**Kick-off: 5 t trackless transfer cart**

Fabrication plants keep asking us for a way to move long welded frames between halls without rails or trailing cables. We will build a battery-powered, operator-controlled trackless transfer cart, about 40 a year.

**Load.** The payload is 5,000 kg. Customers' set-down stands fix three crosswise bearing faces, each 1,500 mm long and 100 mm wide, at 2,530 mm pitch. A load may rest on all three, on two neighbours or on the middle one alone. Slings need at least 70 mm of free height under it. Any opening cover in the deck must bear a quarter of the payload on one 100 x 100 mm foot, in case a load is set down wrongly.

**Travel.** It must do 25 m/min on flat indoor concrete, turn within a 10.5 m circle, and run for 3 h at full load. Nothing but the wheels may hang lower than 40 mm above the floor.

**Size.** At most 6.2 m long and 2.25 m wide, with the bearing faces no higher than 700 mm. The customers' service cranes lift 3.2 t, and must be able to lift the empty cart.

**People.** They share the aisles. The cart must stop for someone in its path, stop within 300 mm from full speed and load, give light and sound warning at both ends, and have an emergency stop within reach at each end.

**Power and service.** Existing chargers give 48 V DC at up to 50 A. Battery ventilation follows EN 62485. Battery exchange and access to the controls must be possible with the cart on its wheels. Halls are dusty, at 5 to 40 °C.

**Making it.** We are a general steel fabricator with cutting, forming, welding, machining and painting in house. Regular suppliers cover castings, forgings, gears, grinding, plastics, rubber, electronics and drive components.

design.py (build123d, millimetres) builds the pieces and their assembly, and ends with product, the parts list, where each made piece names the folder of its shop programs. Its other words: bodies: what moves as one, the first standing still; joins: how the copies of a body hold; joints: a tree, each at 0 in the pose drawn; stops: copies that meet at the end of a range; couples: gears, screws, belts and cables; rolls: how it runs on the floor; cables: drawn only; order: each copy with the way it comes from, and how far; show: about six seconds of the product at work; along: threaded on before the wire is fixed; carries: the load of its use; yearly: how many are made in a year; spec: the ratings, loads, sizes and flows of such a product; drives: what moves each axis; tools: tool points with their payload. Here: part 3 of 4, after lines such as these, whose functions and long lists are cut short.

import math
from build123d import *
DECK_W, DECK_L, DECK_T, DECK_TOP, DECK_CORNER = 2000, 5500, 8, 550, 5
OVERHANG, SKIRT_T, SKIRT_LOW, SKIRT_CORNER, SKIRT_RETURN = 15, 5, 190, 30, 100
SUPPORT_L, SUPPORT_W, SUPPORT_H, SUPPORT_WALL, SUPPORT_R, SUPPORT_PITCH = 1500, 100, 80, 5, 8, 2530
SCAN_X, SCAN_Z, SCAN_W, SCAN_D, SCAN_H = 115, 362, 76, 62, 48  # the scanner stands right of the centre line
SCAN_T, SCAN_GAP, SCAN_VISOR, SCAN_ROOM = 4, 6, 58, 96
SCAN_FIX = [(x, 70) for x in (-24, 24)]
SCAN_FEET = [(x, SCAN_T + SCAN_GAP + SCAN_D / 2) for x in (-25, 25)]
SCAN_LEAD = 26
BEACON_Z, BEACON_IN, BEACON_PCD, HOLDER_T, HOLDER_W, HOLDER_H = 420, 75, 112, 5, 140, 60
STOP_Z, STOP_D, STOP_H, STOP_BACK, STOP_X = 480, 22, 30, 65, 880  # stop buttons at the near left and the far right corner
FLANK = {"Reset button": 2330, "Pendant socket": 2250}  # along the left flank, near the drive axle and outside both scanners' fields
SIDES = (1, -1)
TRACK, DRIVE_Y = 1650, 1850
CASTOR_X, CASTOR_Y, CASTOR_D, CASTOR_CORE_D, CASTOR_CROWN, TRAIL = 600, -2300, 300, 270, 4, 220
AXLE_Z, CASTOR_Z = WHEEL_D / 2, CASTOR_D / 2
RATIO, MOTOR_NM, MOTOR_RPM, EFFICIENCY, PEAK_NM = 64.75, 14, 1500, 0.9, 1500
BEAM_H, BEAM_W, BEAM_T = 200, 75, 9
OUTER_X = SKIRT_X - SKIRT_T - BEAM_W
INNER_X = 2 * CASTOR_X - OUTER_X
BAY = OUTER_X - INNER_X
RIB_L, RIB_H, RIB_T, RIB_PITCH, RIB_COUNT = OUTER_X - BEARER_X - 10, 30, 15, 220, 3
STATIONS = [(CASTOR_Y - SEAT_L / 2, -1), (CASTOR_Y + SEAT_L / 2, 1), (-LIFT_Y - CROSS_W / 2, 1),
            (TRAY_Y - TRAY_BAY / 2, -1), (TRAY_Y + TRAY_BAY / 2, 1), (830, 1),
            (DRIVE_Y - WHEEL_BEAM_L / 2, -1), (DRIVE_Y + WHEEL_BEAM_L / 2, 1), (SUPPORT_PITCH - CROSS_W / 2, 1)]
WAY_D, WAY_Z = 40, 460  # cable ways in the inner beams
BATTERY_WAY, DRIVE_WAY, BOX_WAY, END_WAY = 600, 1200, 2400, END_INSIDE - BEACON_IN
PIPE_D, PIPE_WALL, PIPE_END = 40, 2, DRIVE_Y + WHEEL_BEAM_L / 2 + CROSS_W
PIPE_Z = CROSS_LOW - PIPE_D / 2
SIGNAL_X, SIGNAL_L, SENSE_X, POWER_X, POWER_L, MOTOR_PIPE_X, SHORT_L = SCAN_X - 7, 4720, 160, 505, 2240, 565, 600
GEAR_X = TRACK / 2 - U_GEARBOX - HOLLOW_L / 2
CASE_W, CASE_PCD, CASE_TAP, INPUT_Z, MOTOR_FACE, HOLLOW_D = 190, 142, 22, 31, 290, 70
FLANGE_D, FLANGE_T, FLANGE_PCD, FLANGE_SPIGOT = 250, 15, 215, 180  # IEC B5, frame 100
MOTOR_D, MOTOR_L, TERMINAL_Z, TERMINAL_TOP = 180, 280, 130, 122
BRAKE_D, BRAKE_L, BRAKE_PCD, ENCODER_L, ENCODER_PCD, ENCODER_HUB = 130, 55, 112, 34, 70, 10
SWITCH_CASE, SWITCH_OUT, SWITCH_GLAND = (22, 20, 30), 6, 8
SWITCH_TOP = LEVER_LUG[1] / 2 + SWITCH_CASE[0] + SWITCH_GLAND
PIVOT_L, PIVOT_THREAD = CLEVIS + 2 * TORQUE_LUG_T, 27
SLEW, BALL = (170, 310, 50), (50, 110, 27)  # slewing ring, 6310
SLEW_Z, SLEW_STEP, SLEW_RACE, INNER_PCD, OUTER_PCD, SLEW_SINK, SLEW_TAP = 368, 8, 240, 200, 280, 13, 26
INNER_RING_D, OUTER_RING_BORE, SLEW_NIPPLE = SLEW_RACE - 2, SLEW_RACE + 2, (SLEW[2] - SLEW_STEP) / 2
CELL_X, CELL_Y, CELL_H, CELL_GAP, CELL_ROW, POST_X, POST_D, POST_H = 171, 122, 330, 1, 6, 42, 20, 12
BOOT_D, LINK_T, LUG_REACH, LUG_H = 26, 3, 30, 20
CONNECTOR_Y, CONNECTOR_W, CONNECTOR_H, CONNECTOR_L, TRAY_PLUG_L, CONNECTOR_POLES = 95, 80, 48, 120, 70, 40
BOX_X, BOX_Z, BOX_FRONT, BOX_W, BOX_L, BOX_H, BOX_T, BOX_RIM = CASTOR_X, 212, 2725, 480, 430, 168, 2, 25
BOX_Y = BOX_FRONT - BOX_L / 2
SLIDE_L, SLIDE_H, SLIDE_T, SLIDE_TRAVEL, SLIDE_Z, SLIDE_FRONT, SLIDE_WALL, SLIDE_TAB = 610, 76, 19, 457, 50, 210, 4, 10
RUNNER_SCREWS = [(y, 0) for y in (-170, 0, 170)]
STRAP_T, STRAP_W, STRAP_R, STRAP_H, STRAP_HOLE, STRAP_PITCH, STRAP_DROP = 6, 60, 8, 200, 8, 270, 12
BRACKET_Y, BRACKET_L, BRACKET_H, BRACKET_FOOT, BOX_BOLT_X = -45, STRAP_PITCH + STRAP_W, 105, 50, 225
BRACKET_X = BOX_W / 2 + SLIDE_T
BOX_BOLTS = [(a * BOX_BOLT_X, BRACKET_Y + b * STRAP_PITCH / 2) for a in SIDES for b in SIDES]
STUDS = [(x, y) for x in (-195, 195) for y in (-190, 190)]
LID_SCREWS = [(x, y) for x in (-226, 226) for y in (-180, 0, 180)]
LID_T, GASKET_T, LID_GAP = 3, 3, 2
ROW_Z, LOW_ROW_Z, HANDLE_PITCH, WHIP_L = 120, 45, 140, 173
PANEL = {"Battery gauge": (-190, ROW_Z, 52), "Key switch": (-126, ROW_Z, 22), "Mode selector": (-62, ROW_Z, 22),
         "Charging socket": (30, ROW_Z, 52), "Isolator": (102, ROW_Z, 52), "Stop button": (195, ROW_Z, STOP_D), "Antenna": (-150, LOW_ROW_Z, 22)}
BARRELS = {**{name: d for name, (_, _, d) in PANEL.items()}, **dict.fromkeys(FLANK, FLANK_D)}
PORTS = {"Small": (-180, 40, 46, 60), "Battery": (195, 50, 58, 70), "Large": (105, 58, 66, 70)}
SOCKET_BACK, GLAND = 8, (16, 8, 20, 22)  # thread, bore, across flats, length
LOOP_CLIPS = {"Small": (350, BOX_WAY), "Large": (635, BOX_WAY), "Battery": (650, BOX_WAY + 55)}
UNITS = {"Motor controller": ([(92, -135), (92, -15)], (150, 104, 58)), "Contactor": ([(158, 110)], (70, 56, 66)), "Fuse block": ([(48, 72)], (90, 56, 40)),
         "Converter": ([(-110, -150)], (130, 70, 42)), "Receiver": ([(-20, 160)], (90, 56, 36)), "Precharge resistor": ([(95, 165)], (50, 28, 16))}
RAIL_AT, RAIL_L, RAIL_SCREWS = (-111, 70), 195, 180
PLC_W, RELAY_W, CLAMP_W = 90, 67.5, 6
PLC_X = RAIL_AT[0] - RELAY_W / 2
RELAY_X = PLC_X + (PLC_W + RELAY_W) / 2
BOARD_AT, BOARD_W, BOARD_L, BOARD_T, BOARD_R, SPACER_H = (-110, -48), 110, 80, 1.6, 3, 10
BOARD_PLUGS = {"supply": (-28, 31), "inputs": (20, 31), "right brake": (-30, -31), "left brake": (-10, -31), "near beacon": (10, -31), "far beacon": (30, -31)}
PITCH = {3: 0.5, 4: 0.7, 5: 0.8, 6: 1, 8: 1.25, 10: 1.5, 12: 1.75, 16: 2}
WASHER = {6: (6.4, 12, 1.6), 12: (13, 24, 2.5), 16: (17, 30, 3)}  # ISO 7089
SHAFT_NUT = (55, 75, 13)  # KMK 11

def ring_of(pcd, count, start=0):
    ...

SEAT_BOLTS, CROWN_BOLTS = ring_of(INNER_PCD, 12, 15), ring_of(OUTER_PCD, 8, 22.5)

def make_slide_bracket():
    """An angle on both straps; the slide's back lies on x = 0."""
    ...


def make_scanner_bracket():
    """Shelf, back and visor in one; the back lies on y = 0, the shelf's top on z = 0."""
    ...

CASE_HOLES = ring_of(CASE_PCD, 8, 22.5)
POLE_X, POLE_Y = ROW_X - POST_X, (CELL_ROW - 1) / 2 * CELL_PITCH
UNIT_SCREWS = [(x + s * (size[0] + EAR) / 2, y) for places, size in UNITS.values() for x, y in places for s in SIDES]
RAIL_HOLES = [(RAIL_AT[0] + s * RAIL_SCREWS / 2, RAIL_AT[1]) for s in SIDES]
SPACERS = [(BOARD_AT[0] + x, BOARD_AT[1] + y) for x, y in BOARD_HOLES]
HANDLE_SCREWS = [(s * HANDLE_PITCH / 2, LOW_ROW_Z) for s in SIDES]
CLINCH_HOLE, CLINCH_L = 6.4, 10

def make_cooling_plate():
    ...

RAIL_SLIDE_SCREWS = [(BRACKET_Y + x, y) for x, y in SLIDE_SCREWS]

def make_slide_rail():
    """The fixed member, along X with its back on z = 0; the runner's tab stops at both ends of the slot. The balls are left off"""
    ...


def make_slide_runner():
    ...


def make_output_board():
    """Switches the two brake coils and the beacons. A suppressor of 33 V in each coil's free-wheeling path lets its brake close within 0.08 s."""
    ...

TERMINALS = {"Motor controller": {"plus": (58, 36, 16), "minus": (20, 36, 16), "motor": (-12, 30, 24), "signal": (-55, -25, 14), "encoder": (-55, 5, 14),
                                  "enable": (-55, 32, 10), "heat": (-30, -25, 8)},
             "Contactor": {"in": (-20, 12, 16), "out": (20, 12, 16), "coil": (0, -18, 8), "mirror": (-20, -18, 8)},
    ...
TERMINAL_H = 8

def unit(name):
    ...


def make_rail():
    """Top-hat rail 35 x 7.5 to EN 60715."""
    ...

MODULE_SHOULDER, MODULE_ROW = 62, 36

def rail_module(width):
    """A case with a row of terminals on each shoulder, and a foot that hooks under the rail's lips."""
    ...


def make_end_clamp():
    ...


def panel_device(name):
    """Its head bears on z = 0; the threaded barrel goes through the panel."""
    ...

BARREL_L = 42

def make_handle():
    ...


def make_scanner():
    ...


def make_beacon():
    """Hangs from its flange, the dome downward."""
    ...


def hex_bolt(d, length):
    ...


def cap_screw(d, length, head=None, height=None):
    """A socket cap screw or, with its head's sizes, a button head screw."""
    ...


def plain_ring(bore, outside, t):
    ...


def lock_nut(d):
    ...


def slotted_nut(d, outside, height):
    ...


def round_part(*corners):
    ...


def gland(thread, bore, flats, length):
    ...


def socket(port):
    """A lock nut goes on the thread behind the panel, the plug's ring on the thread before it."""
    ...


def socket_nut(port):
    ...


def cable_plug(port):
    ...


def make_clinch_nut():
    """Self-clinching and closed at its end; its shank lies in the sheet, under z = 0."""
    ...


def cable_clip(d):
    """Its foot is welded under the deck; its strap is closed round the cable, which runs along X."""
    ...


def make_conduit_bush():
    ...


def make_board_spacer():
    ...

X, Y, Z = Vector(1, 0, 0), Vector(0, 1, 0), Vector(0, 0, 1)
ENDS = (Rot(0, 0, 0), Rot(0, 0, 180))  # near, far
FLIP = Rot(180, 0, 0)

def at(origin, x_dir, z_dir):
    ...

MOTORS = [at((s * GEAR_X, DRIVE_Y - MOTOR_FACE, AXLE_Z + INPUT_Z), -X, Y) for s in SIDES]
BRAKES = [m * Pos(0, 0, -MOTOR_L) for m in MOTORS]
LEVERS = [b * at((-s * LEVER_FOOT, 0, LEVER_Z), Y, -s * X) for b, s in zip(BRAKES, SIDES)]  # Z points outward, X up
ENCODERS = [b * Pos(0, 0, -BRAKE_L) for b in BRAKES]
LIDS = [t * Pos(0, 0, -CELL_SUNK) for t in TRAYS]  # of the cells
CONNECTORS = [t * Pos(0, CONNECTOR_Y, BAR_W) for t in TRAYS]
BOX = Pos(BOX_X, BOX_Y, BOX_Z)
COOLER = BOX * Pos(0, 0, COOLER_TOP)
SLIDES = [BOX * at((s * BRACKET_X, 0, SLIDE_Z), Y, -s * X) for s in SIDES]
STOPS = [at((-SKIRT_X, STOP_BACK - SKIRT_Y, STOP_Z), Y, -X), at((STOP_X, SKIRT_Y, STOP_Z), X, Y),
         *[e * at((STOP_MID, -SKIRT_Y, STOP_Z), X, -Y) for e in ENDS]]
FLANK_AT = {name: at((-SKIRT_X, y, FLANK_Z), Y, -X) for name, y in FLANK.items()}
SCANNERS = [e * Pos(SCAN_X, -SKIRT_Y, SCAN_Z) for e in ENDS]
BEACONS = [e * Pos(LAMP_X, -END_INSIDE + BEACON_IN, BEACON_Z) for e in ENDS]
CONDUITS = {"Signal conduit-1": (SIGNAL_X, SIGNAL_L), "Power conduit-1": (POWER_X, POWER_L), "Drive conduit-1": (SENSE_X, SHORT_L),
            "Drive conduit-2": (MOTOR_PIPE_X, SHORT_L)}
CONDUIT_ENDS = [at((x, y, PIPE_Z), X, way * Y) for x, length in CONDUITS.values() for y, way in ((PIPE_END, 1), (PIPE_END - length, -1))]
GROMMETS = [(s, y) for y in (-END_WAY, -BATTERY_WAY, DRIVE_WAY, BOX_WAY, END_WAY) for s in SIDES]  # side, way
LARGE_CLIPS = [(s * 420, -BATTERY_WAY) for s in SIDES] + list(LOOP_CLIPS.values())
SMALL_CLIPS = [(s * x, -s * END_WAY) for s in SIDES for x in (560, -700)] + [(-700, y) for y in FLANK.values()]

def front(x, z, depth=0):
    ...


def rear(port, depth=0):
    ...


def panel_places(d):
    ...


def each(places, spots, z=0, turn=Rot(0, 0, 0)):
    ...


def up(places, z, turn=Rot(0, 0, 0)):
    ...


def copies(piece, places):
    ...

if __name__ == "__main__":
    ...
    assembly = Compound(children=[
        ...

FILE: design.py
        *copies(make_clinch_nut(), each([BOX], LID_SCREWS, BOX_H - BOX_T, FLIP) + [front(x, z, BOX_T) * FLIP for x, z in HANDLE_SCREWS]),  # Clinch nut
        *copies(cap_screw(5, 12, 9.5, 2.75), each([BOX], LID_SCREWS, BOX_H + LID_GAP + LID_T) + [front(x, z, -3) for x, z in HANDLE_SCREWS]),  # Lid screw
        *copies(round_part((0, 0), (5, 0), (5, 20, 0.6), (0, 20)), each([BOX], STUDS)),  # Stud
        BOX * Pos(0, 0, BOX_T) * make_cooling_plate(),  # Cooling plate-1
        *copies(lock_nut(5), each([COOLER], STUDS)),  # Stud nut
        *copies(make_slide_rail(), SLIDES),  # Slide rail
        *copies(make_slide_runner(), SLIDES),  # Slide runner
        *copies(cap_screw(6, 8, 10.5, 3.3), each(SLIDES, RUNNER_SCREWS, SLIDE_T + BOX_T)),  # Runner screw
        *copies(make_slide_bracket(), [BOX * Pos(s * BRACKET_X, BRACKET_Y, -STRAP_DROP) * ENDS[s < 0] for s in SIDES]),  # Slide bracket
        *copies(cap_screw(6, 10, 10.5, 3.3), each(SLIDES, RAIL_SLIDE_SCREWS, -STRAP_T, FLIP)),  # Slide screw
        *copies(plain_ring(*WASHER[6]), each([BOX], BOX_BOLTS, -STRAP_DROP - STRAP_T, FLIP)),  # Box washer
        *copies(hex_bolt(6, 16), each([BOX], BOX_BOLTS, -STRAP_DROP - STRAP_T - WASHER[6][2], FLIP)),  # Box bolt
        *copies(unit("Motor controller"), each([COOLER], UNITS["Motor controller"][0])),  # Motor controller
        *copies(unit("Contactor"), each([COOLER], UNITS["Contactor"][0])),  # Contactor
        *copies(unit("Fuse block"), each([COOLER], UNITS["Fuse block"][0])),  # Fuse block
        *copies(unit("Converter"), each([COOLER], UNITS["Converter"][0])),  # Converter
        *copies(unit("Receiver"), each([COOLER], UNITS["Receiver"][0])),  # Receiver
        *copies(unit("Precharge resistor"), each([COOLER], UNITS["Precharge resistor"][0])),  # Precharge resistor
        *copies(cap_screw(5, 10), each([COOLER], UNIT_SCREWS, 4)),  # Unit screw
        COOLER * Pos(*RAIL_AT) * make_rail(),  # Rail-1
        *copies(cap_screw(4, 8), each([COOLER], RAIL_HOLES, 1)),  # Rail screw
        COOLER * Pos(PLC_X, RAIL_AT[1]) * rail_module(PLC_W),  # Logic controller-1
        COOLER * Pos(RELAY_X, RAIL_AT[1]) * rail_module(RELAY_W),  # Safety relay-1
        *copies(make_end_clamp(), each([COOLER], [(PLC_X - (PLC_W + CLAMP_W) / 2, RAIL_AT[1]), (RELAY_X + (RELAY_W + CLAMP_W) / 2, RAIL_AT[1])])),  # End clamp
        *copies(make_board_spacer(), each([COOLER], SPACERS)),  # Board spacer
        COOLER * Pos(*BOARD_AT, SPACER_H) * make_output_board(),  # Output board-1
        *copies(cap_screw(3, 6), each([COOLER], SPACERS, SPACER_H + BOARD_T)),  # Board screw
        front(*PANEL["Battery gauge"][:2]) * panel_device("Battery gauge"),  # Battery gauge-1
        front(*PANEL["Key switch"][:2]) * panel_device("Key switch"),  # Key switch-1
        front(*PANEL["Mode selector"][:2]) * panel_device("Mode selector"),  # Mode selector-1
        FLANK_AT["Reset button"] * panel_device("Reset button"),  # Reset button-1
        FLANK_AT["Pendant socket"] * panel_device("Pendant socket"),  # Pendant socket-1
        *copies(panel_device("Stop button"), [front(*PANEL["Stop button"][:2]), *STOPS]),  # Stop button
        front(*PANEL["Isolator"][:2]) * panel_device("Isolator"),  # Isolator-1
        front(*PANEL["Charging socket"][:2]) * panel_device("Charging socket"),  # Charging socket-1
        front(*PANEL["Antenna"][:2]) * panel_device("Antenna"),  # Antenna-1
        *copies(slotted_nut(22, 31, 6), [front(x, z, BOX_T) * FLIP for x, z in panel_places(22)] + up([*STOPS, *FLANK_AT.values()], -SKIRT_T, FLIP)),  # Small ring nut
        *copies(slotted_nut(52, 63, 8), [front(x, z, BOX_T) * FLIP for x, z in panel_places(52)]),  # Large ring nut
        front(0, LOW_ROW_Z) * make_handle(),  # Handle-1
        rear("Small") * socket("Small"),  # Small socket-1
        rear("Battery") * socket("Battery"),  # Battery socket-1
        rear("Large") * socket("Large"),  # Large socket-1
        rear("Small") * cable_plug("Small"),  # Small plug-1
        rear("Battery") * cable_plug("Battery"),  # Battery plug-1
        rear("Large") * cable_plug("Large"),  # Large plug-1
        rear("Small", BOX_T) * FLIP * socket_nut("Small"),  # Small socket nut-1
        rear("Battery", BOX_T) * FLIP * socket_nut("Battery"),  # Battery socket nut-1
        rear("Large", BOX_T) * FLIP * socket_nut("Large"),  # Large socket nut-1

        *copies(gland(*GLAND), [s * at((0, SKIRT_T, SCAN_LEAD), X, Y) for s in SCANNERS]),  # Gland
        *copies(make_scanner_bracket(), SCANNERS),  # Scanner bracket
        *copies(cap_screw(5, 10, 9.5, 2.75), [s * at((x, -SCAN_T, z), X, -Y) for s in SCANNERS for x, z in SCAN_FIX]),  # Bracket screw
        *copies(make_scanner(), each(SCANNERS, [(0, -SCAN_FEET[0][1])])),  # Scanner
        *copies(cap_screw(5, 10, 9.5, 2.75), each(SCANNERS, [(x, -y) for x, y in SCAN_FEET], -SCAN_T, FLIP)),  # Scanner screw
        *copies(make_beacon(), BEACONS),  # Beacon
        *copies(cap_screw(5, 10), each(BEACONS, ring_of(BEACON_PCD, 3, 90), -5, FLIP)),  # Beacon screw
        *copies(round_part((34, -3), (47, -3, 1), (47, 0), (WAY_D, 0), (WAY_D, BEAM_T), (47, BEAM_T), (47, BEAM_T + 3, 1), (34, BEAM_T + 3)), [at((s * INNER_X, y, WAY_Z), Y, -s * X) for s, y in GROMMETS]),  # Grommet
        *copies(make_conduit_bush(), CONDUIT_ENDS),  # Conduit bush
        *copies(cable_clip(33), [Pos(x, y, WAY_Z) for x, y in LARGE_CLIPS]),  # Large clip
        *copies(cable_clip(6), [Pos(x, y, WAY_Z) for x, y in SMALL_CLIPS]),  # Small clip
    ])


# ================================================================ cables
def run(d, *corners, finish="black rubber", body="frame"):
    """A cable along straight lines, with a bend of a little over three diameters at each corner."""
    spots = [Vector(c) for c in corners]
    ways = [(b - a).normalized() for a, b in zip(spots, spots[1:])]
    through = [(spots[0], ways[0])]
    for here, before, after in zip(spots[1:], ways, ways[1:]):
        lead = 3.2 * d * math.tan(math.radians(before.get_angle(after)) / 2)
        through += [(here - before * lead, before), (here + after * lead, after)]
    through.append((spots[-1], ways[-1]))
    return {"d": d, "finish": finish, "through": [[body, [round(v, 2) for v in spot], [round(v, 4) for v in way]] for spot, way in through]}


def spot(place, *point):
    return (place * Pos(*point)).position


def level(point, z):
    return Vector(point.X, point.Y, z)


def terminal(name, which, copy=0):
    (x, y), (dx, dy, _) = UNITS[name][0][copy], TERMINALS[name][which]
    return spot(COOLER, x + dx, y + dy, UNITS[name][1][2] + TERMINAL_H)


def module(x, offset, row):
    return spot(COOLER, x + offset, RAIL_AT[1] + row * MODULE_ROW, MODULE_SHOULDER)


def plug(name):
    return spot(COOLER, BOARD_AT[0] + BOARD_PLUGS[name][0], BOARD_AT[1] + BOARD_PLUGS[name][1], SPACER_H + BOARD_T + 2)


def bridge(d, a, b, height, finish="grey rubber"):
    """In the box: from one terminal up, across and down onto another."""
    return run(d, a, level(a, BOX_Z + height), level(b, BOX_Z + height), b, finish=finish, body="box")


def behind(name, offset=0):
    return spot(front(*PANEL[name][:2]), offset, 0, -BARREL_L)


def from_panel(d, name, end, offset=0, finish="grey rubber"):
    start = behind(name, offset)
    return run(d, start, start - Y * 3.3 * d, level(end, start.Z), end, finish=finish, body="box")


def from_low_row(d, name, end, offset, height):
    start, z = behind(name, offset), BOX_Z + height
    return run(d, start, start - Y * 3.3 * d, level(start - Y * 3.3 * d, z), level(end, z), end, finish="grey rubber", body="box")

def from_socket(d, port, pin, *onward, finish="grey rubber"):
    start = spot(rear(port), *pin, -SOCKET_BACK)
    return run(d, start, start + Y * 3.3 * d, level(onward[0], start.Z), *onward[-1:], finish=finish, body="box")


def to_box(d, port, offset, *corners, finish="black rubber"):
    """Along its corners to the port's clip, which it passes at that offset; then in a slack loop, beside its neighbours, to the plug."""
    tail, clip_y = spot(rear(port), 0, 0, PORTS[port][3]), LOOP_CLIPS[port][1]
    dy, dz, apex = *offset, tail.Y - 55
    x = tail.X + dy
    cable = run(d, *corners, (x, clip_y + dy, WAY_Z + dz), (x, apex - dz, WAY_Z + dz), (x, apex - dz, tail.Z - dz), (x, tail.Y, tail.Z - dz), finish=finish)
    for point in cable["through"][-3:]:
        point[0] = "box"
    return cable


def up_to(port, offset, x, z):
    """Out of a conduit's far end, up over the box's lid, and on to the line of the port's clip."""
    dy, dz = offset
    return (x, PIPE_END + 35, z), (x, PIPE_END + 135, WAY_Z + dz), (x, LOOP_CLIPS[port][1] + dy, WAY_Z + dz)


def battery_cables():
    """35 mm2: the fused jumper between each tray's rows, the leads to its socket, the lead between the trays' plugs, and plus and minus to the box."""
    red, side, over = "red rubber", CONNECTOR_POLES / 2, WAY_Z + 6
    lug = lambda lids, s, end: spot(lids, s * POLE_X, end * (POLE_Y + LUG_REACH), POST_H + LUG_H)
    pole = lambda k, s, y: spot(CONNECTORS[k], s * side, y, CONNECTOR_H / 2)
    unplugged = lambda k, s, lane: (pole(k, s, -TRAY_PLUG_L), (pole(k, s, 0).X, lane - BATTERY_WAY, WAY_Z))
    cables = [run(12, lug(t, 1, -1), level(lug(t, 1, -1), over), level(lug(t, -1, -1), over), lug(t, -1, -1), finish=red) for t in LIDS]
    for k, t in enumerate(LIDS):
        cables += [run(12, lug(t, s, 1), level(lug(t, s, 1), over), pole(k, s, CONNECTOR_L + 20), pole(k, s, CONNECTOR_L), finish=finish)
                   for s, finish in ((1, red), (-1, "black rubber"))]
    cables.append(run(12, *unplugged(0, -1, 7), *unplugged(1, 1, 7)[::-1]))
    for k, s, finish in ((0, 1, red), (1, -1, "black rubber")):
        x, y, offset = POWER_X + s * 7, -7 - BATTERY_WAY, (-s * 7, 0)
        cables.append(to_box(12, "Battery", offset, *unplugged(k, s, -7), (x, y, WAY_Z), (x, y, PIPE_Z), *up_to("Battery", offset, x, PIPE_Z), finish=finish))
    return cables


def motor_cables():
    """Each: two cores of 16 mm2 and the two of the thermal switch, in a sleeve."""
    right, left = (spot(m, 0, TERMINAL_TOP, -TERMINAL_Z) for m in MOTORS)
    near, far, mouth, z = MOTOR_PIPE_X - 8, MOTOR_PIPE_X + 8, PIPE_END - SHORT_L, WAY_Z + 7
    return [to_box(16, "Large", (8, 0), right, level(right, PIPE_Z), (near, mouth - 30, PIPE_Z), *up_to("Large", (8, 0), near, PIPE_Z)),
            to_box(16, "Large", (-8, 0), left, level(left, z), (left.X, DRIVE_WAY, z), (far, DRIVE_WAY, z), (far, DRIVE_WAY + 120, z), (far, mouth - 60, PIPE_Z),
                   *up_to("Large", (-8, 0), far, PIPE_Z))]


# Where each signal cable lies in the loom, and on the small plug.
LOOM = {"right brake": (-6, 9), "left brake": (-6, 3), "right encoder": (-6, -3), "left encoder": (-6, -9), "near scanner": (0, 6), "near stop": (0, 0),
        "near beacon": (0, -6), "far scanner": (6, 6), "far beacon": (6, 0), "far stop": (6, -6), "right release": (-12, 3), "left release": (-12, -3),
        "Reset button": (12, 3), "Pendant socket": (12, -3)}


def signal_cables():
    """The leads of the drives and of the near end come through conduits, the far end's under the last cross beam, and the flank's through both inner beams."""
    scanner = [spot(s, 0, -SCAN_T - SCAN_GAP + 2, SCAN_LEAD) for s in SCANNERS]
    beacon, stop = [spot(b, 0, 0, 8) for b in BEACONS], [spot(s, 0, 0, -BARREL_L) for s in STOPS]
    high, low, cables = PIPE_Z + 6, PIPE_Z - 6, []
    piped = lambda name, x, z, *corners: to_box(6, "Small", LOOM[name], *corners, *up_to("Small", LOOM[name], x, z))
    for side, s, b, e, lever in zip(("right", "left"), SIDES, BRAKES, ENCODERS, LEVERS):
        # Each lead: where it starts, where it lies in the inner beam's way, and where in the conduit.
        for name, start, (y, top), (x, z) in (("brake", spot(b, 0, BRAKE_D / 2 + 12, -40), (DRIVE_WAY + 6, WAY_Z - 8), (SENSE_X + s * 6, high)),
                                              ("encoder", spot(e, 0, 42, -ENCODER_L / 2), (DRIVE_WAY - 6, WAY_Z - 8), (SENSE_X + s * 6, low)),
                                              ("release", spot(lever, SWITCH_TOP, 0, SWITCH_OUT), (DRIVE_WAY, WAY_Z - 13), (SENSE_X + s * 12, PIPE_Z))):
            cables.append(piped(f"{side} {name}", x, z, start, level(start, top), (s * (GEAR_X - 85), y, top), (x, y, top), (x, y, z)))
    down = lambda x, y, z: ((x, y, WAY_Z), (x, y, z))
    cables += [piped("near scanner", SCAN_X, scanner[0].Z, scanner[0]),
               piped("near beacon", SIGNAL_X, low, beacon[0], level(beacon[0], WAY_Z), *down(SIGNAL_X, -END_WAY, low)),
               piped("near stop", SIGNAL_X - 7, high, stop[0], stop[0] + 60 * X, (150 - OUTER_X, -END_WAY, WAY_Z), *down(SIGNAL_X - 7, -END_WAY, high))]
    for name, x, corners in (("far scanner", -SCAN_X, [scanner[1]]),
                             ("far beacon", -60, [beacon[1], level(beacon[1], WAY_Z), *down(-60, END_WAY, high)]),
                             ("far stop", 0, [stop[1], (STOP_X, END_WAY, STOP_Z), (STOP_X - 100, END_WAY, WAY_Z), *down(0, END_WAY, high)])):
        dy, dz = LOOM[name]
        cables.append(to_box(6, "Small", LOOM[name], *corners, (x, BOX_WAY + 70, high), (x, BOX_WAY + 70, WAY_Z + dz), (x, BOX_WAY + dy, WAY_Z + dz)))
    # Each end's second stop button lies in series with its first; its lead is tied to those beside it.
    lane = END_WAY - 8
    first = ([(150 - OUTER_X, -lane, WAY_Z), spot(STOPS[0], 6, 0, -BARREL_L - 60), spot(STOPS[0], 6, 0, -BARREL_L)],
             [(STOP_X - 100, lane, WAY_Z), (STOP_X + 6, lane, STOP_Z), spot(STOPS[1], 6, 0, -BARREL_L)])
    for start, s, corners in zip(stop[2:], SIDES, first):
        cables.append(run(4, start, (start.X, -s * lane, STOP_Z), (start.X - s * 100, -s * lane, WAY_Z), *corners))
    for name, place in FLANK_AT.items():
        (dy, dz), start = LOOM[name], spot(place, 0, 0, -BARREL_L)
        riser = start + 80 * X
        cables.append(to_box(6, "Small", LOOM[name], start, riser, level(riser, WAY_Z), (-INNER_X - 300, start.Y, WAY_Z),
                             (-INNER_X - 100, BOX_WAY + dy, WAY_Z + dz)))
    return cables


def box_cables():
    ctl, red, black, isolator = "Motor controller", "red rubber", "black rubber", behind("Isolator", -12)
    relay = lambda k, row: module(RELAY_X, 5 * k - 27.5, row)
    signals = {"near scanner": relay(0, -1), "far scanner": relay(1, -1), "near stop": relay(2, -1), "far stop": relay(3, -1),
               "right release": relay(8, -1), "left release": relay(9, -1), "Reset button": relay(10, -1), "Pendant socket": relay(11, -1),
               "right encoder": terminal(ctl, "encoder", 0), "left encoder": terminal(ctl, "encoder", 1),
               **{name: plug(name) for name in LOOM if name in BOARD_PLUGS}}
    return [
        # 48 V.
        from_socket(12, "Battery", (10, 0), isolator - Y * 40, isolator, finish=red),
        from_socket(12, "Battery", (-10, 0), terminal(ctl, "minus"), finish=black),
        *[from_socket(8, "Large", (x + 5 * s, 0), terminal(ctl, "motor", k) + 5 * s * X, finish=black) for k, x in ((0, -10), (1, 10)) for s in SIDES],
        from_panel(12, "Isolator", terminal("Fuse block", "in"), 12, red),
        bridge(12, terminal("Fuse block", "main"), terminal("Contactor", "in"), 135, red),
        bridge(12, terminal("Contactor", "out"), terminal(ctl, "plus", 1), 135, red),
        bridge(12, terminal(ctl, "plus", 1), terminal(ctl, "plus", 0), 135, red),
        bridge(12, terminal(ctl, "minus", 0), terminal(ctl, "minus", 1), 135, black),
        from_panel(6, "Charging socket", terminal("Fuse block", "charge"), 12, red),
        from_panel(6, "Charging socket", terminal(ctl, "minus", 1), -12, black),
        from_panel(3, "Key switch", terminal("Fuse block", "control"), -4, red),
        from_panel(3, "Key switch", terminal("Converter", "in"), 4, red),
        bridge(3, terminal("Converter", "in"), terminal("Precharge resistor", "in"), 150, red),
        bridge(3, terminal("Precharge resistor", "out"), terminal("Contactor", "out"), 98, red),
        bridge(3, terminal("Converter", "minus"), terminal(ctl, "minus", 0), 128, black),
        from_panel(3, "Battery gauge", terminal("Converter", "in"), 6, red),
        from_panel(3, "Battery gauge", terminal("Converter", "minus"), -6, black),
        # 24 V and signals; each cable has the cores for both its leads.
        *[from_socket(4, "Small", (LOOM[name][0], -LOOM[name][1]), end) for name, end in signals.items()],
        bridge(3, terminal("Converter", "out"), terminal("Fuse block", "24 V"), 144, red),
        from_socket(3, "Small", (12, 9), terminal("Fuse block", "sensors"), finish=red),  # the plus of the scanners and the pendant
        from_socket(4, "Small", (0, 12), module(PLC_X, -30, -1)),  # the scanners' warning fields
        from_socket(4, "Small", (0, -12), module(PLC_X, -40, -1)),  # the pendant's commands
        *[from_socket(3, "Large", (x, -14), terminal(ctl, "heat", k)) for k, x in ((0, -10), (1, 10))],
        bridge(4, terminal("Converter", "out"), module(PLC_X, -18, -1), 126),
        bridge(5, module(PLC_X, 2, -1), plug("inputs"), 104),
        bridge(5, module(PLC_X, 20, -1), terminal(ctl, "signal", 0), 134),
        bridge(5, module(PLC_X, 35, -1), terminal(ctl, "signal", 1), 128),
        bridge(5, terminal("Receiver", "signal"), module(PLC_X, 40, 1), 128),
        from_panel(4, "Mode selector", module(PLC_X, 12, 1), 4),
        from_low_row(3, "Antenna", terminal("Receiver", "antenna"), 0, 90),
        # The safety relay: its supply and inputs, then its outputs.
        bridge(4, module(PLC_X, 22, 1), relay(0, 1), 96),
        from_panel(4, "Mode selector", relay(1, 1), -4),
        bridge(4, module(PLC_X, 30, 1), relay(2, 1), 112),  # the direction that is asked for
        bridge(3, terminal("Receiver", "stop"), relay(3, 1), 100),
        from_panel(3, "Charging socket", relay(4, 1)),
        from_panel(4, "Stop button", relay(5, 1)),
        bridge(3, terminal("Contactor", "mirror"), relay(7, 1), 106),
        *[bridge(4, terminal(ctl, "encoder", k), relay(9 + 2 * k, 1), 140 + 12 * k) for k in (0, 1)],
        bridge(4, relay(4, -1), plug("supply"), 98),
        *[bridge(4, relay(5 + k, -1), terminal(ctl, "enable", k), 110 + 6 * k) for k in (0, 1)],
        bridge(4, relay(7, -1), terminal("Contactor", "coil"), 146),
    ]


# ================================================================ pieces
YELLOW, BLACK, GREY = "#f6cf08 paint", "black paint", "light grey paint"
S235, S355, C45, ALLOY, DC01 = "mild steel S235", "structural steel S355", "steel C45", "alloy steel 42CrMo4", "steel DC01"


def made(material, finish, *names):
    return {name: {"folder": name.lower().replace(" ", "_").replace("-", "_"), "material": material, "finish": finish} for name in names}


def thread(d, start, end, pitch=None, male=False):
    return {"male": male, "d": d, "pitch": pitch or PITCH[d], "from": list(start), "to": list(end)}


def tapped(d, places, z0, z1):
    return [thread(d, (x, y, z0), (x, y, z1)) for x, y in places]


def bought(name, material, finish, grams, threads=None, **more):
    return {"bought": name, "material": material, "finish": finish, "grams": grams, **({"threads": threads} if threads else {}), **more}


def on_axis(d, pitch, z0, z1, male=False):
    return [thread(d, (0, 0, z0), (0, 0, z1), pitch, male)]


def connector(port, pins, grams):
    d = PORTS[port][1]
    return {f"{port} socket": bought(f"keyed panel socket M{d} with its seal, {pins}", "brass", "chrome", grams,
                                     on_axis(d, 1.5, 0, -SOCKET_BACK, True) + on_axis(d, 1.5, 5, 15, True)),
            f"{port} plug": bought(f"keyed cable plug M{d} with cord grip, {pins}", "PA6", "black plastic", grams, on_axis(d, 1.5, 6, 15)),
            f"{port} socket nut": bought(f"ring nut M{d} x 1.5", "brass", "chrome", 30, on_axis(d, 1.5, 0, 5))}


GEARBOX = "helical-bevel gearbox KA77, 64.75:1, hollow shaft 50, 1550 N m"
MOTOR = "DC traction motor 48 V 2.2 kW 1500 rpm, flange 250, IP44, with thermal switch"
BRAKE = "spring-applied brake 24 V 30 W, 21 N m, with latching hand release and its positive-opening switch"
ENCODER = "hollow-shaft encoder 24 V, 1024 pulses"
SLEWING_RING = "crossed-roller slewing ring 170 x 310 x 50 with lip seals, 22 kN m"
SLIDE = "telescopic slide 610, travel 457, 100 kg a pair, that locks shut and open"
DEVICES = {"Battery gauge": ("battery gauge 48 V, 52 mm", "black plastic"), "Key switch": ("key switch 22 mm, 60 V 6 A", "chrome"),
           "Mode selector": ("two-pole selector switch 22 mm, pendant or radio", "black plastic"),
           "Reset button": ("sealed push button 22 mm, 24 V", "blue plastic"), "Pendant socket": ("sealed keyed panel socket 22 mm, 12 pins", "chrome"),
           "Stop button": ("emergency stop button 22 mm, mushroom 40, two NC contacts", "red plastic"),
           "Isolator": ("battery isolator switch 48 V 250 A", "black plastic"),
           "Charging socket": ("keyed charging socket 48 V 50 A with pilot contact", "black plastic"),
           "Antenna": ("angled quarter-wave whip antenna 433 MHz", "black plastic")}
pieces = {
    **made(S235, YELLOW, "Deck", "Inner beam", "Outer beam", "Wheel beam", "Outer cross beam", "Middle cross beam", "Bearing pad",
           "Wheel gusset", "Hanger pad", "Lifting lug", "Torque lug", "Near skirt", "Far skirt", "Side skirt", "Control skirt",
           "Load support", "Support cap", "Signal conduit", "Power conduit", "Drive conduit", "Box strap", "Beacon bracket", "Battery tray",
           "Tray side", "Hatch", "Hatch rib", "Hatch bearer", "Hatch pad"),
    **made(S355, YELLOW, "Castor seat"),
    **made(S235, BLACK, "Scanner bracket", "Hold-down bar", "Slide bracket"),
    **made(S235, "zinc steel", "Keeper plate", "End washer", "Locating ring"),
    **made(S355, BLACK, "Bearing housing", "Torque arm", "Arm boss", "Fork crown", "Fork leg"),
    **made("cast steel", BLACK, "Drive wheel core", "Castor wheel core"),
    **made(ALLOY, "blackened steel", "Drive shaft", "Castor axle"),
    **made(C45, "blackened steel", "Wheel sleeve", "Gearbox sleeve", "Closed cap", "Open cap", "Axle spacer", "Distance tube"),
    **made(DC01, GREY, "Box tub", "Front panel", "Rear panel", "Box lid"),
    **made("aluminium 5052-H32", "aluminium", "Cooling plate"),
    **made("rubber EPDM", "black rubber", "Tray mat"),
    **made("foam", "black rubber", "Lid gasket"),
    **made("FR4", "green plastic", "Output board"),
    "Tread": bought("wheel tread of casting resin, polyurethane 95 Shore A, 350 x 140, for 3.0 t", "polyurethane", "#d8b628 plastic", 4600),
    "Castor tread": bought("wheel tread of casting resin, polyurethane 70 Shore D, 300 x 140, for 3.5 t", "polyurethane", "#d8b628 plastic", 1800),
    "Wheel key": bought("parallel key DIN 6885 A 18 x 11 x 110", "steel", "steel", 165),
    "Gearbox key": bought("parallel key DIN 6885 A 14 x 9 x 140", "steel", "steel", 135),
    "Housing seal": bought("shaft seal 70 x 90 x 10", "rubber NBR", "black rubber", 35),
    "Cap seal": bought("shaft seal 65 x 85 x 8", "rubber NBR", "black rubber", 28),
    "Roller bearing inner ring": bought("spherical roller bearing 22211", "steel", "steel", 500),
    "Roller bearing outer ring": bought("spherical roller bearing 22211", "steel", "steel", 340),
    "Slewing inner ring": bought(SLEWING_RING, "steel", "steel", 6800),
    "Slewing outer ring": bought(SLEWING_RING, "steel", "steel", 8800, tapped(12, CROWN_BOLTS, 0, SLEW_TAP)
                                 + [thread(8, (SLEW[1] / 2, 0, SLEW_NIPPLE), (SLEW[1] / 2 - 10, 0, SLEW_NIPPLE), 1)]),
    "Ball bearing inner ring": bought("sealed ball bearing 6310-2RS", "steel", "steel", 620),
    "Ball bearing outer ring": bought("sealed ball bearing 6310-2RS", "steel", "steel", 450),
    "Shaft nut": bought("self-locking slotted nut KMK 11, M55 x 2", "steel", "steel", 160, on_axis(55, 2, 0, SHAFT_NUT[2])),
    "Lock washer": bought("wedge lock washer pair M16", "steel", "zinc steel", 7),
    "Wheel circlip": bought("circlip DIN 472 110 x 4", "spring steel", "blackened steel", 65),
    "Grease nipple": bought("grease nipple DIN 71412 A M8 x 1", "steel", "zinc steel", 5, on_axis(8, 1, 0, -5.5, True)),
    "Arm bush": bought("bonded rubber bush 20 x 60 x 64, steel sleeves, 8 kN", "steel", "black rubber", 580),
    "Pivot bolt": bought("shoulder screw ISO 7379 20 x 90, M16", "steel", "blackened steel", 330, on_axis(16, 2, -PIVOT_L, -PIVOT_L - PIVOT_THREAD, True)),
    "Gearbox case": bought(GEARBOX, "cast iron", "#35506e paint", 38000,
                           tapped(12, CASE_HOLES, CASE_W / 2, CASE_W / 2 - CASE_TAP)
                           + tapped(12, CASE_HOLES, -CASE_W / 2, CASE_TAP - CASE_W / 2)
                           + [thread(12, (-MOTOR_FACE, INPUT_Z + y, z), (FLANGE_T - MOTOR_FACE, INPUT_Z + y, z)) for y, z in ring_of(FLANGE_PCD, 4, 45)]),
    "Gearbox output": bought(GEARBOX, "steel", "steel", 11000),
    "Gearbox input": bought(GEARBOX, "steel", "steel", 2000),
    "Motor stator": bought(MOTOR, "steel", BLACK, 22000, tapped(6, ring_of(BRAKE_PCD, 3, 30), -MOTOR_L, 14 - MOTOR_L)),
    "Motor rotor": bought(MOTOR, "steel", "steel", 12000),
    "Brake body": bought(BRAKE, "steel", "zinc steel", 2600, tapped(3, ring_of(ENCODER_PCD, 2), -BRAKE_L, 8 - BRAKE_L)),
    "Brake disc": bought(BRAKE, "steel", "dark grey plastic", 300),
    "Brake lever": bought(BRAKE, "steel", "zinc steel", 220),
    "Release switch": bought(BRAKE, "plastic", "yellow plastic", 40),
    "Encoder body": bought(ENCODER, "aluminium", "aluminium", 200),
    "Encoder shaft": bought(ENCODER, "steel", "steel", 60, [thread(4, (0, -10, -ENCODER_L - ENCODER_HUB / 2), (0, -6, -ENCODER_L - ENCODER_HUB / 2))]),
    "Cell": bought("sealed lead-acid cell 2 V 250 Ah", "ABS", "dark grey plastic", 15500, tapped(8, [(s * POST_X, 0) for s in SIDES], POST_H, 0)),
    "Cell link": bought("insulated flexible cell connector 35 mm2, holes 123 apart", "copper", "black rubber", 65),
    "Post bolt": bought("insulated pole screw M8 x 12 with spring washer", "steel", "black plastic", 14, on_axis(8, PITCH[8], 0, -12, True)),
    "Terminal fuse": bought("insulated battery terminal fuse 58 V 150 A on its holder, with lug 35 mm2, M8", "copper", "red plastic", 80),
    "Cable lug": bought("insulated angled cable lug 35 mm2, M8", "copper", "black plastic", 35),
    "Bar sponge": bought("self-adhesive sponge strip 30 x 20", "foam", "black rubber", 64),
    "Bar bolt": bought("lifting eye bolt M12 x 55, 340 kg", "steel", "zinc steel", 200, on_axis(12, PITCH[12], 0, -55, True)),
    "Tray socket": bought("keyed two-pole battery socket 48 V 320 A", "PA6", "grey plastic", 450),
    "Tray plug": bought("keyed two-pole battery plug 48 V 320 A with cord grip", "PA6", "grey plastic", 350),
    "Slide rail": bought(SLIDE, "steel", "zinc steel", 1800, tapped(6, RAIL_SLIDE_SCREWS, 0, SLIDE_WALL)),
    "Slide runner": bought(SLIDE, "steel", "zinc steel", 1700, tapped(6, RUNNER_SCREWS, SLIDE_T, SLIDE_T - SLIDE_WALL)),
    "Motor controller": bought("DC motor controller 48 V 150 A with slow fuse 63 A, timed current limit, and enable, encoder and thermal inputs", "aluminium",
                               "black plastic", 1500),
    "Contactor": bought("main contactor 48 V 250 A with mirror contact, coil 24 V", "plastic", "black plastic", 700),
    "Precharge resistor": bought("precharge resistor 47 ohm 50 W in a metal case", "aluminium", "aluminium", 40),
    "Fuse block": bought("covered fuse block: 125 A main, 63 A charging, 10 A control, and a separate way of 2 A for 24 V", "plastic", "dark grey plastic", 300),
    "Converter": bought("DC converter 48 V to 24 V 10 A, fused", "aluminium", "aluminium", 550),
    "Receiver": bought("radio remote receiver 24 V with stop contact", "plastic", "orange plastic", 300),
    "Rail": bought("top-hat rail 35 x 7.5 x 195", "steel", "zinc steel", 65),
    "Logic controller": bought("programmable logic controller 24 V, rail clip", "plastic", "dark grey plastic", 400),
    "Safety relay": bought("configurable two-channel safety relay 24 V 6 A, 28 inputs, 4 outputs, with a motion monitor for two encoders, rail clip", "plastic",
                           "yellow plastic", 420),
    "Board spacer": bought("hexagon spacer M3 x 10, male and female", "brass", "brass", 2,
                           on_axis(3, 0.5, 0, -6, True) + on_axis(3, 0.5, SPACER_H, SPACER_H - 7)),
    **{name: bought(kind, "plastic", finish, 3 * BARRELS[name], on_axis(BARRELS[name], 1.5, 0, -12, True)) for name, (kind, finish) in DEVICES.items()},
    "Small ring nut": bought("ring nut M22 x 1.5", "plastic", "black plastic", 3, on_axis(22, 1.5, 0, 6)),
    "Large ring nut": bought("ring nut M52 x 1.5", "plastic", "black plastic", 10, on_axis(52, 1.5, 0, 8)),
    "Handle": bought("bow handle, holes 140 apart", "steel", "chrome", 75),
    "Gland": bought("cable gland M16 x 1.5", "PA6", "black plastic", 8, on_axis(16, 1.5, 0, -8, True)),
    **connector("Small", "61 pins of 5 A", 120),
    **connector("Battery", "two pins of 250 A", 260),
    **connector("Large", "four pins of 150 A and four pilot pins", 340),
    "Clinch nut": bought("blind self-clinching nut M5", "steel", "zinc steel", 2, on_axis(5, PITCH[5], -0.9, CLINCH_L - 1.5)),
    "Lid spacer": bought("spacer ring 5.3 x 10 x 2", "brass", "brass", 1),
    "End clamp": bought("end clamp for top-hat rail 35", "PA6", "grey plastic", 8),
    "Scanner": bought("laser scanner 24 V 4 W with two safety outputs, fields set from 0.3 to 3 m", "plastic", "#16182a plastic", 300,
                      tapped(5, [(x, 0) for x, _ in SCAN_FEET], 0, 10)),
    "Beacon": bought("warning beacon with sounder 24 V 10 W", "PC", "#8c1016 plastic", 380),
    "Conduit bush": bought("push-in end bush for conduit 40", "rubber EPDM", "black rubber", 4),
    "Large clip": bought("weld-on cable clip with a lined strap, for 25 to 33", "steel", "zinc steel", 125),
    "Small clip": bought("weld-on cable clip with a lined strap, for 6", "steel", "zinc steel", 110),
    "Grommet": bought("open grommet for a hole of 40 in 9 mm", "rubber EPDM", "black rubber", 12),
    **{name: {"bought": size} for name, size in {
        "Cap screw": "ISO4762 M8x20", "Housing dowel": "ISO2338 12x40", "Housing washer": "ISO7089 M16", "Housing bolt": "ISO4017 M16x60",
        "End bolt": "ISO4017 M16x45", "Arm bolt": "ISO4017 M12x30", "Pivot nut": "ISO7040 M16",
        "Motor bolt": "ISO4017 M12x30", "Brake screw": "ISO4762 M6x65", "Encoder screw": "ISO4762 M3x8", "Encoder set screw": "ISO4026 M4x4",
        "Swivel bolt": "ISO4762 M12x45", "Swivel washer": "ISO7089 M12", "Crown bolt": "ISO4017 M12x45", "Keeper bolt": "ISO4017 M10x20",
        "Bar nut": "ISO7040 M12", "Socket screw": "ISO4762 M5x45", "Tray washer": "ISO7089 M12", "Tray bolt": "ISO4017 M12x25",
        "Hatch screw": "ISO10642 M8x20", "Runner screw": "ISO7380 M6x8", "Slide screw": "ISO7380 M6x10",
        "Box washer": "ISO7089 M6", "Lid screw": "ISO7380 M5x12", "Stud": "STUD M5x20", "Stud nut": "ISO7040 M5",
        "Box bolt": "ISO4017 M6x16", "Unit screw": "ISO4762 M5x10", "Rail screw": "ISO4762 M4x8", "Board screw": "ISO4762 M3x6",
        "Bracket screw": "ISO7380 M5x10", "Scanner screw": "ISO7380 M5x10", "Beacon screw": "ISO4762 M5x10"}.items()},
}


# ================================================================ joins and order
def n(name, *numbers):
    return [f"{name}-{k}" for k in numbers]


def every(name, count):
    return n(name, *range(1, count + 1))


def share(name, count, k):
    """The copies of a piece that belong to the kth of several like units."""
    return n(name, *range((k - 1) * count + 1, k * count + 1))


def own(k, *names):
    return [f"{name}-{k}" for name in names]


def join(kind, some, others):
    return [[a, b, kind] for a in some for b in others]


def put(names, way=None, travel=0):
    return {"put": names, **({"from": list(way), "travel": travel} if way else {})}


def put_by(names, *moves):
    return {"put": names, "path": [list(move) for move in moves]}


def poured(names):
    return {"put": names, "in_place": "poured"}


def group(name, *steps):
    return {"group": name, "steps": list(steps)}


SIDE_SKIRTS = ["Side skirt-1", "Control skirt-1"]
CLIPS = every("Large clip", len(LARGE_CLIPS)) + every("Small clip", len(SMALL_CLIPS))


def frame_joins():
    """MAG fillet welds."""
    count, ends = len(STATIONS), ["Near skirt-1", "Far skirt-1"]
    joins = join("weld", every("Middle cross beam", count), every("Inner beam", 2))
    for k, skirt in enumerate(SIDE_SKIRTS, 1):
        cross, beams = share("Outer cross beam", count, k), own(k, "Inner beam", "Outer beam")
        pads, hangers = share("Bearing pad", 2, k), share("Hanger pad", 4, k)
        joins += join("weld", cross, beams) + join("weld", own(k, "Castor seat"), beams + cross[:2]) + join("weld", own(k, "Wheel beam"), cross[6:8])
        joins += join("weld", pads[:1], beams[1:]) + join("weld", pads[1:], own(k, "Wheel beam"))
        joins += join("weld", share("Wheel gusset", 2, k), own(k, "Wheel beam", "Outer beam") + ["Deck-1"])
        joins += join("weld", hangers[::2], cross[4:5]) + join("weld", hangers[1::2], cross[3:4])
        joins += join("weld", share("Hatch pad", 4, k)[k - 1::2], cross[4:5]) + join("weld", share("Hatch pad", 4, k)[2 - k::2], cross[3:4])
        joins += join("weld", own(k, "Hatch bearer"), cross[3:5] + ["Deck-1"]) + join("weld", share("Hatch rib", RIB_COUNT, k), own(k, "Hatch"))
        joins += join("weld", share("Torque lug", 2, k), cross[7:8]) + join("weld", share("Lifting lug", 2, k), beams[1:])
        joins += join("weld", ["Deck-1"], beams + cross + [skirt] + own(k, "Wheel beam"))
        joins += join("weld", [skirt], beams[1:] + ends) + join("weld", beams[:1], ends) + join("weld", own(k, "Beacon bracket"), [ends[k - 1]])
    joins += join("weld", ["Deck-1"], every("Middle cross beam", count) + every("Load support", 3) + ends)
    joins += [j for k in (1, 2, 3) for j in join("weld", own(k, "Load support"), share("Support cap", 2, k))]
    joins += join("weld", every("Box strap", 2), own(1, "Inner beam", "Outer beam"))
    joins += join("weld", CLIPS, ["Deck-1"])
    carriers = (n("Middle cross beam", 1, 3, 5, 7, 8), n("Outer cross beam", 5, 6, 8), n("Middle cross beam", 7, 8), n("Outer cross beam", 7, 8))
    for k, (pipe, beams) in enumerate(zip(CONDUITS, carriers), 1):
        joins += join("weld", [pipe], beams) + join("press", share("Conduit bush", 2, k), [pipe])
    return joins + [[f"Grommet-{k + 1}", f"Inner beam-{1 if s > 0 else 2}", "snap"] for k, (s, _) in enumerate(GROMMETS)]


def side_joins(k):
    joins = [[*own(k, a, b), kind] for a, b, kind in (
        ("Wheel key", "Drive shaft", "press"), ("Gearbox key", "Drive shaft", "press"), ("Cap seal", "Open cap", "press"),
        ("Arm boss", "Torque arm", "weld"), ("Arm bush", "Arm boss", "press"), ("Bar sponge", "Hold-down bar", "glue"), ("Tray plug", "Tray socket", "press"))]
    joins += join("weld", share("Fork leg", 2, k), own(k, "Fork crown")) + join("weld", share("Tray side", 2, k), own(k, "Battery tray"))
    joins += join("press", share("Roller bearing inner ring", 2, k), own(k, "Drive shaft"))
    joins += join("press", share("Ball bearing outer ring", 2, k), own(k, "Castor wheel core"))
    joins += join("glue", own(k, "Tread"), own(k, "Drive wheel core")) + join("glue", own(k, "Castor tread"), own(k, "Castor wheel core"))
    joins += join("snap", share("Wheel circlip", 2, k), own(k, "Castor wheel core"))
    return joins + [[*own(i, a, b), "press"] for i in (2 * k - 1, 2 * k) for a, b in (("Housing seal", "Bearing housing"), ("Housing dowel", "Bearing pad"))]


BOX_JOINS = (join("weld", ["Front panel-1", "Rear panel-1"], ["Box tub-1"]) + join("press", every("Clinch nut", 6) + every("Stud", 4), ["Box tub-1"])
             + join("press", n("Clinch nut", 7, 8), ["Front panel-1"])
             + join("clamp", ["Logic controller-1", "Safety relay-1", *every("End clamp", 2)], ["Rail-1"]))


def frame_order():
    count, steps = len(STATIONS), [put(["Inner beam-1"])]
    steps += [put(every("Middle cross beam", count), -X, 100), put(["Inner beam-2"], -X, 100)]
    for k, s in enumerate(SIDES, 1):
        steps += [put(share("Outer cross beam", count, k), s * X, 50), put(own(k, "Wheel beam"), -Z, 200), put(own(k, "Castor seat"), s * X, BAY + 20),
                  put(own(k, "Outer beam"), s * X, 50),
                  put(share("Lifting lug", 2, k), s * X, 90)]
    steps += [put(every("Wheel gusset", 4), -Z, 220), put(every("Bearing pad", 4), -Z, 50), put(every("Hanger pad", 8), -Z, 100),
              put(every("Hatch bearer", 2), Z, 80), put(every("Hatch pad", 8), Z, 30),
              put(every("Torque lug", 4), -Z, 150), put(every("Box strap", 2), -Z, 100),
              put(list(CONDUITS), -Z, 200), put(["Deck-1"], Z, 50), put(CLIPS, -Z, 230)]
    for k, (name, way) in enumerate((("Near skirt", -Y), ("Far skirt", Y)), 1):
        steps += [group(name.lower(), put([f"{name}-1"]), put(own(k, "Beacon bracket"), -way, 120)), put([f"@{name.lower()}"], way, 200)]
    steps += [put([skirt], s * X, 50) for skirt, s in zip(SIDE_SKIRTS, SIDES)]
    for k in (1, 2, 3):
        steps += [group(f"support {k}", put(own(k, "Load support")), *[put([cap], s * X, 20) for cap, s in zip(share("Support cap", 2, k), SIDES)]),
                  put([f"@support {k}"], Z, 50)]
    steps += [put_by([f"Grommet-{k + 1}"], s * 30 * X, -320 * Z) for k, (s, _) in enumerate(GROMMETS)]
    steps += [put_by(every("Conduit bush", len(CONDUIT_ENDS))[k::2], way * 20 * Y, -250 * Z) for k, way in enumerate(SIDES)]
    return steps + [put(every("Housing dowel", 4), -Z, 200)]


def drive_order(k, s):
    out, outer, inner = s * X, 2 * k - 1, 2 * k
    rings = lambda i: own(i, "Roller bearing inner ring", "Roller bearing outer ring")
    return [
        group(f"wheel {k}", put(own(k, "Drive wheel core")), poured(own(k, "Tread"))),
        *[group(f"housing {i}", put(own(i, "Bearing housing")), put(own(i, "Housing seal"), way, 60), put(own(i, "Grease nipple"), way.X * Y, 80))
          for i, way in ((outer, out), (inner, -out))],
        group(f"sleeved housing {k}", put([f"@housing {outer}"]), put(own(k, "Wheel sleeve"), out, 70)),
        group(f"cap {k}", put(own(k, "Open cap")), put(own(k, "Cap seal"), out, 30)),
        group(f"arm {k}", put(own(k, "Torque arm")), put(own(k, "Arm boss"), out, 50), put(own(k, "Arm bush"), out, 70)),
        group(f"drive {k}", put(own(k, "Drive shaft")), put(own(k, "Wheel key"), Z, 30), put([f"@wheel {k}"], out, 230),
              put([f"@sleeved housing {k}"], out, 80), put(rings(outer), out, 60), put(own(k, "Shaft nut"), out, 30), put(own(k, "Closed cap"), out, 30),
              put(share("Cap screw", 4, outer), out, 30),
              put([f"@housing {inner}"], -out, 330), put(own(k, "Locating ring"), -out, 320), put(rings(inner), -out, 320),
              put(own(k, "Gearbox sleeve"), -out, 290), put([f"@cap {k}"], -out, 290),
              put(share("Cap screw", 4, inner), -out, 260),
              put(own(k, "Gearbox key"), Z, 160), put(own(k, "Gearbox case", "Gearbox output", "Gearbox input"), -out, 320), put([f"@arm {k}"], -out, 80),
              put(share("Arm bolt", len(CASE_HOLES), k), -out, 80),
              put(own(k, "End washer"), -out, 60), put(own(k, "Lock washer"), -out, 60), put(own(k, "End bolt"), -out, 80),
              put(own(k, "Motor stator", "Motor rotor"), -Y, 80), put(share("Motor bolt", 4, k), -Y, 320),
              put(own(k, "Brake body", "Brake disc", "Brake lever", "Release switch"), -Y, 100), put(share("Brake screw", 3, k), -Y, 110),
              put(own(k, "Encoder body", "Encoder shaft"), -Y, 50),
              put(share("Encoder screw", 2, k), -Y, 50), put(own(k, "Encoder set screw"), -Z, 130)),
        put([f"@drive {k}"], -Z, 400), put(share("Housing washer", 4, k), -Z, 320), put(share("Housing bolt", 4, k), -Z, 360),
        put_by(own(k, "Pivot bolt"), 125 * out, -330 * Z), put_by(own(k, "Pivot nut"), -32 * out, -330 * Z)]


def castor_order(k, s):
    rings = lambda i: own(i, "Ball bearing inner ring", "Ball bearing outer ring")
    ends = ((2 * k - 1, X), (2 * k, -X))
    return [
        group(f"ring {k}", put(own(k, "Slewing inner ring", "Slewing outer ring")), put(n("Grease nipple", 4 + k), X, 20)),
        put([f"@ring {k}"], -Z, 420), put(share("Swivel bolt", len(SEAT_BOLTS), k), -Z, 440),
        group(f"fork {k}", put(own(k, "Fork crown")), put(share("Fork leg", 2, k), -Z, 30)),
        put([f"@fork {k}"], -Z, 400), put(share("Swivel washer", len(CROWN_BOLTS), k), -Z, 350), put(share("Crown bolt", len(CROWN_BOLTS), k), -Z, 400),
        group(f"castor wheel {k}", put(own(k, "Castor wheel core")), poured(own(k, "Castor tread")),
              *[put(own(i, "Wheel circlip"), way, 50) for i, way in ends],
              put(rings(2 * k), -X, 40), put(own(k, "Distance tube"), X, 130), put(rings(2 * k - 1), X, 40)),
        put([f"@castor wheel {k}"], -Z, 380), put(share("Axle spacer", 2, k), -Z, 240), put_by(own(k, "Castor axle"), -s * 240 * X, -240 * Z),
        *[step for i, way in ends for step in (put_by(own(i, "Keeper plate"), 12 * Z, 40 * way, -260 * Z),
                                               put_by(share("Keeper bolt", 2, i), 45 * way, -260 * Z))]]


def tray_order(k):
    """Each tray is wired on the bench, lowered through its hatch by its eyes, and plugged in last."""
    cells = 2 * CELL_ROW
    return [
        group(f"bar {k}", put(own(k, "Hold-down bar")), put(own(k, "Bar sponge"), -Z, 30), put(own(k, "Tray socket"), Z, 30), put(share("Socket screw", 2, k), Z, 60)),
        group(f"tray {k}", put(own(k, "Battery tray")), *[put([side], s * X, 30) for side, s in zip(share("Tray side", 2, k), SIDES)],
              put(own(k, "Tray mat"), Z, 380), put(share("Cell", cells, k), Z, 380),
              put(share("Cell link", cells - 2, k) + own(k, "Terminal fuse") + share("Cable lug", 3, k), Z, 40), put(share("Post bolt", 2 * cells, k), Z, 60),
              put([f"@bar {k}"], Z, 60), put(share("Bar bolt", 2, k), Z, 110), put(share("Bar nut", 2, k), -Z, 370)),
        put([f"@tray {k}"], Z, 600), put(share("Tray washer", 4, k), Z, 240), put(share("Tray bolt", 4, k), Z, 260),
        put_by(own(k, "Tray plug"), -40 * Y, 200 * Z),
        group(f"hatch {k}", put(own(k, "Hatch")), put(share("Hatch rib", RIB_COUNT, k), -Z, 30)), put([f"@hatch {k}"], Z, 130),
        put(share("Hatch screw", 4, k), Z, 110)]


def box_order():
    slides, small = list(enumerate(SIDES, 1)), len(panel_places(22))
    return [
        group("box", put(["Box tub-1"]), put(["Front panel-1"], Y, 30), put(["Rear panel-1"], -Y, 30), put(every("Stud", 4), -Z, 30),
              put_by(n("Clinch nut", 1, 2, 3), -10 * Z, 40 * X, 40 * Z), put_by(n("Clinch nut", 4, 5, 6), -10 * Z, -40 * X, 40 * Z),
              put_by(n("Clinch nut", 7, 8), -10 * Y, 150 * Z),
              *[step for k, s in slides for step in (put(own(k, "Slide rail", "Slide runner"), s * X, 30), put_by(share("Runner screw", 3, k), -s * 40 * X, 130 * Z),
                                                     put(own(k, "Slide bracket"), s * X, 60), put(share("Slide screw", 4, k), s * X, 30))],
              put(["Cooling plate-1"], Z, 180), put(every("Stud nut", 4), Z, 180),
              put(every("Motor controller", 2) + own(1, "Contactor", "Fuse block", "Converter", "Receiver", "Precharge resistor"), Z, 180),
              put(every("Unit screw", len(UNIT_SCREWS)), Z, 180),
              group("rail", put(["Rail-1"]), put(["Safety relay-1"], X, 70), put(["Logic controller-1"], -X, 130),
                    put(["End clamp-1"], -X, 30), put(["End clamp-2"], X, 30)),
              put(["@rail"], Z, 180), put(every("Rail screw", 2), Z, 180),
              put(every("Board spacer", 4), Z, 180), put(["Output board-1"], Z, 170), put(every("Board screw", 4), Z, 170),
              put(own(1, *PANEL), Y, 60), put_by(every("Small ring nut", small), -48 * Y, 140 * Z),
              put_by(every("Large ring nut", 3), -48 * Y, 20 * X, 110 * Z),
              put(["Handle-1"], Y, 40), put(n("Lid screw", 7, 8), Y, 40),
              put([f"{port} socket-1" for port in PORTS], -Y, 20), put_by(["Battery socket nut-1"], 12 * Y, -15 * X, 90 * Z),
              put_by(["Small socket nut-1", "Large socket nut-1"], 12 * Y, 90 * Z),
              put(["Lid gasket-1"], Z, 30), put(every("Lid spacer", 6), Z, 30), put(["Box lid-1"], Z, 30), put(every("Lid screw", 6), Z, 30)),
        put(["@box"], Y, 720), put(every("Box washer", 4), -Z, 200), put(every("Box bolt", 4), -Z, 220),
        put_by([f"{port} plug-1" for port in PORTS], -15 * Y, -370 * Z),
        *[step for k, way in ((1, -X), (2, Y), (3, -Y), (4, Y)) for step in (put(n("Stop button", 1 + k), way, 60), put_by(n("Small ring nut", small + k), -48 * way, -500 * Z))],
        put(own(1, *FLANK), -X, 60), put_by(n("Small ring nut", small + 5, small + 6), 48 * X, -320 * Z)]


def end_order(k, way):
    return [put_by(own(k, "Gland"), -20 * way, -420 * Z), put(own(k, "Scanner bracket"), way, 30),
            put(share("Bracket screw", 2, k), way, 90), put(own(k, "Scanner"), way, 90),
            put(share("Scanner screw", 2, k), -Z, 200), put(own(k, "Beacon"), -Z, 440), put(share("Beacon screw", 3, k), -Z, 440)]


bodies, joints, couples, drives = {"frame": []}, [], [], []
for k, (side, s) in enumerate(zip(("right", "left"), SIDES), 1):
    wheel, rotor, fork, idler = f"{side} wheel", f"{side} rotor", f"{side} swivel", f"{side} castor wheel"
    bodies[wheel] = own(k, "Tread", "Drive wheel core", "Drive shaft", "Wheel key", "Gearbox key", "Wheel sleeve", "Shaft nut", "Gearbox sleeve",
                        "Gearbox output", "End washer", "Lock washer", "End bolt") + share("Roller bearing inner ring", 2, k)
    bodies[rotor] = own(k, "Motor rotor", "Gearbox input", "Brake disc", "Encoder shaft", "Encoder set screw")
    bodies[fork] = (own(k, "Fork crown", "Slewing outer ring", "Castor axle", "Distance tube") + n("Grease nipple", 4 + k) + share("Keeper bolt", 4, k)
                    + share("Swivel washer", len(CROWN_BOLTS), k) + share("Crown bolt", len(CROWN_BOLTS), k)
                    + [c for name in ("Fork leg", "Axle spacer", "Keeper plate", "Ball bearing inner ring") for c in share(name, 2, k)])
    bodies[idler] = own(k, "Castor wheel core", "Castor tread") + share("Wheel circlip", 2, k) + share("Ball bearing outer ring", 2, k)
    joints += [{"name": wheel, "type": "hinge", "on": "frame", "moves": wheel, "at": [s * TRACK / 2, DRIVE_Y, AXLE_Z], "axis": [1, 0, 0]},
               {"name": rotor, "type": "hinge", "on": "frame", "moves": rotor, "at": [s * GEAR_X, DRIVE_Y - MOTOR_FACE, AXLE_Z + INPUT_Z], "axis": [0, 1, 0]},
               {"name": fork, "type": "hinge", "on": "frame", "moves": fork, "at": [s * CASTOR_X, CASTOR_Y, SLEW_Z], "axis": [0, 0, 1]},
               {"name": idler, "type": "hinge", "on": fork, "moves": idler, "at": [s * CASTOR_X, CASTOR_Y + TRAIL, CASTOR_Z], "axis": [1, 0, 0]}]
    couples.append({"follows": rotor, "drive": wheel, "ratio": RATIO, "between": own(k, "Gearbox input", "Gearbox output"), "unit": True})
    drives.append({"joint": wheel, "by": own(k, "Motor stator", "Motor rotor"), "rated": round(MOTOR_NM * RATIO * EFFICIENCY), "peak": PEAK_NM,
                   "speed": round(6 * MOTOR_RPM / RATIO), "brake": True})

bodies["box"] = (own(1, "Box tub", "Front panel", "Rear panel", "Lid gasket", "Box lid", "Cooling plate", "Rail", "Logic controller", "Safety relay",
                     "Output board", "Handle", *PANEL, *(f"{port} {part}" for port in PORTS for part in ("socket", "socket nut", "plug")))
                 + [c for name, (places, _) in UNITS.items() for c in every(name, len(places))]
                 + [c for name, count in {"Lid spacer": 6, "Clinch nut": 8, "Lid screw": 8, "Stud": 4, "Stud nut": 4, "Slide runner": 2, "Runner screw": 6,
                                          "Unit screw": len(UNIT_SCREWS), "Rail screw": 2, "End clamp": 2, "Board spacer": 4, "Board screw": 4,
                                          "Small ring nut": len(panel_places(22)), "Large ring nut": 3}.items() for c in every(name, count)])
SLIDE_PAIR = own(1, "Slide runner", "Slide rail")
joints.append({"name": "box", "type": "slide", "on": "frame", "moves": "box", "at": [BOX_X, BOX_Y, BOX_Z + SLIDE_Z], "axis": [0, 1, 0],
               "range": [0, SLIDE_TRAVEL], "holds_by": SLIDE_PAIR})

PAYLOAD_KG = 5000
product = {
    "name": "Trackless transfer cart, 5 t",
    "yearly": 40,
    "pieces": pieces,
    "bodies": bodies,
    "joins": frame_joins() + side_joins(1) + side_joins(2) + BOX_JOINS,
    "joints": joints,
    "stops": [{"joint": "box", "at": end, "between": SLIDE_PAIR} for end in (0, SLIDE_TRAVEL)],
    "couples": couples,
    "drives": drives,
    "tools": [{"on": "Load support-2", "at": [0, 0, DECK_TOP + SUPPORT_H], "payload_kg": PAYLOAD_KG}],
    "carries": [{"on": every("Load support", 3), "newtons": round(9.81 * PAYLOAD_KG)}],
    "rolls": {"along": [0, -1, 0], "wheels": [["right wheel", "Tread-1"], ["left wheel", "Tread-2"], ["right castor wheel", "Castor tread-1"],
                                              ["left castor wheel", "Castor tread-2"]]},
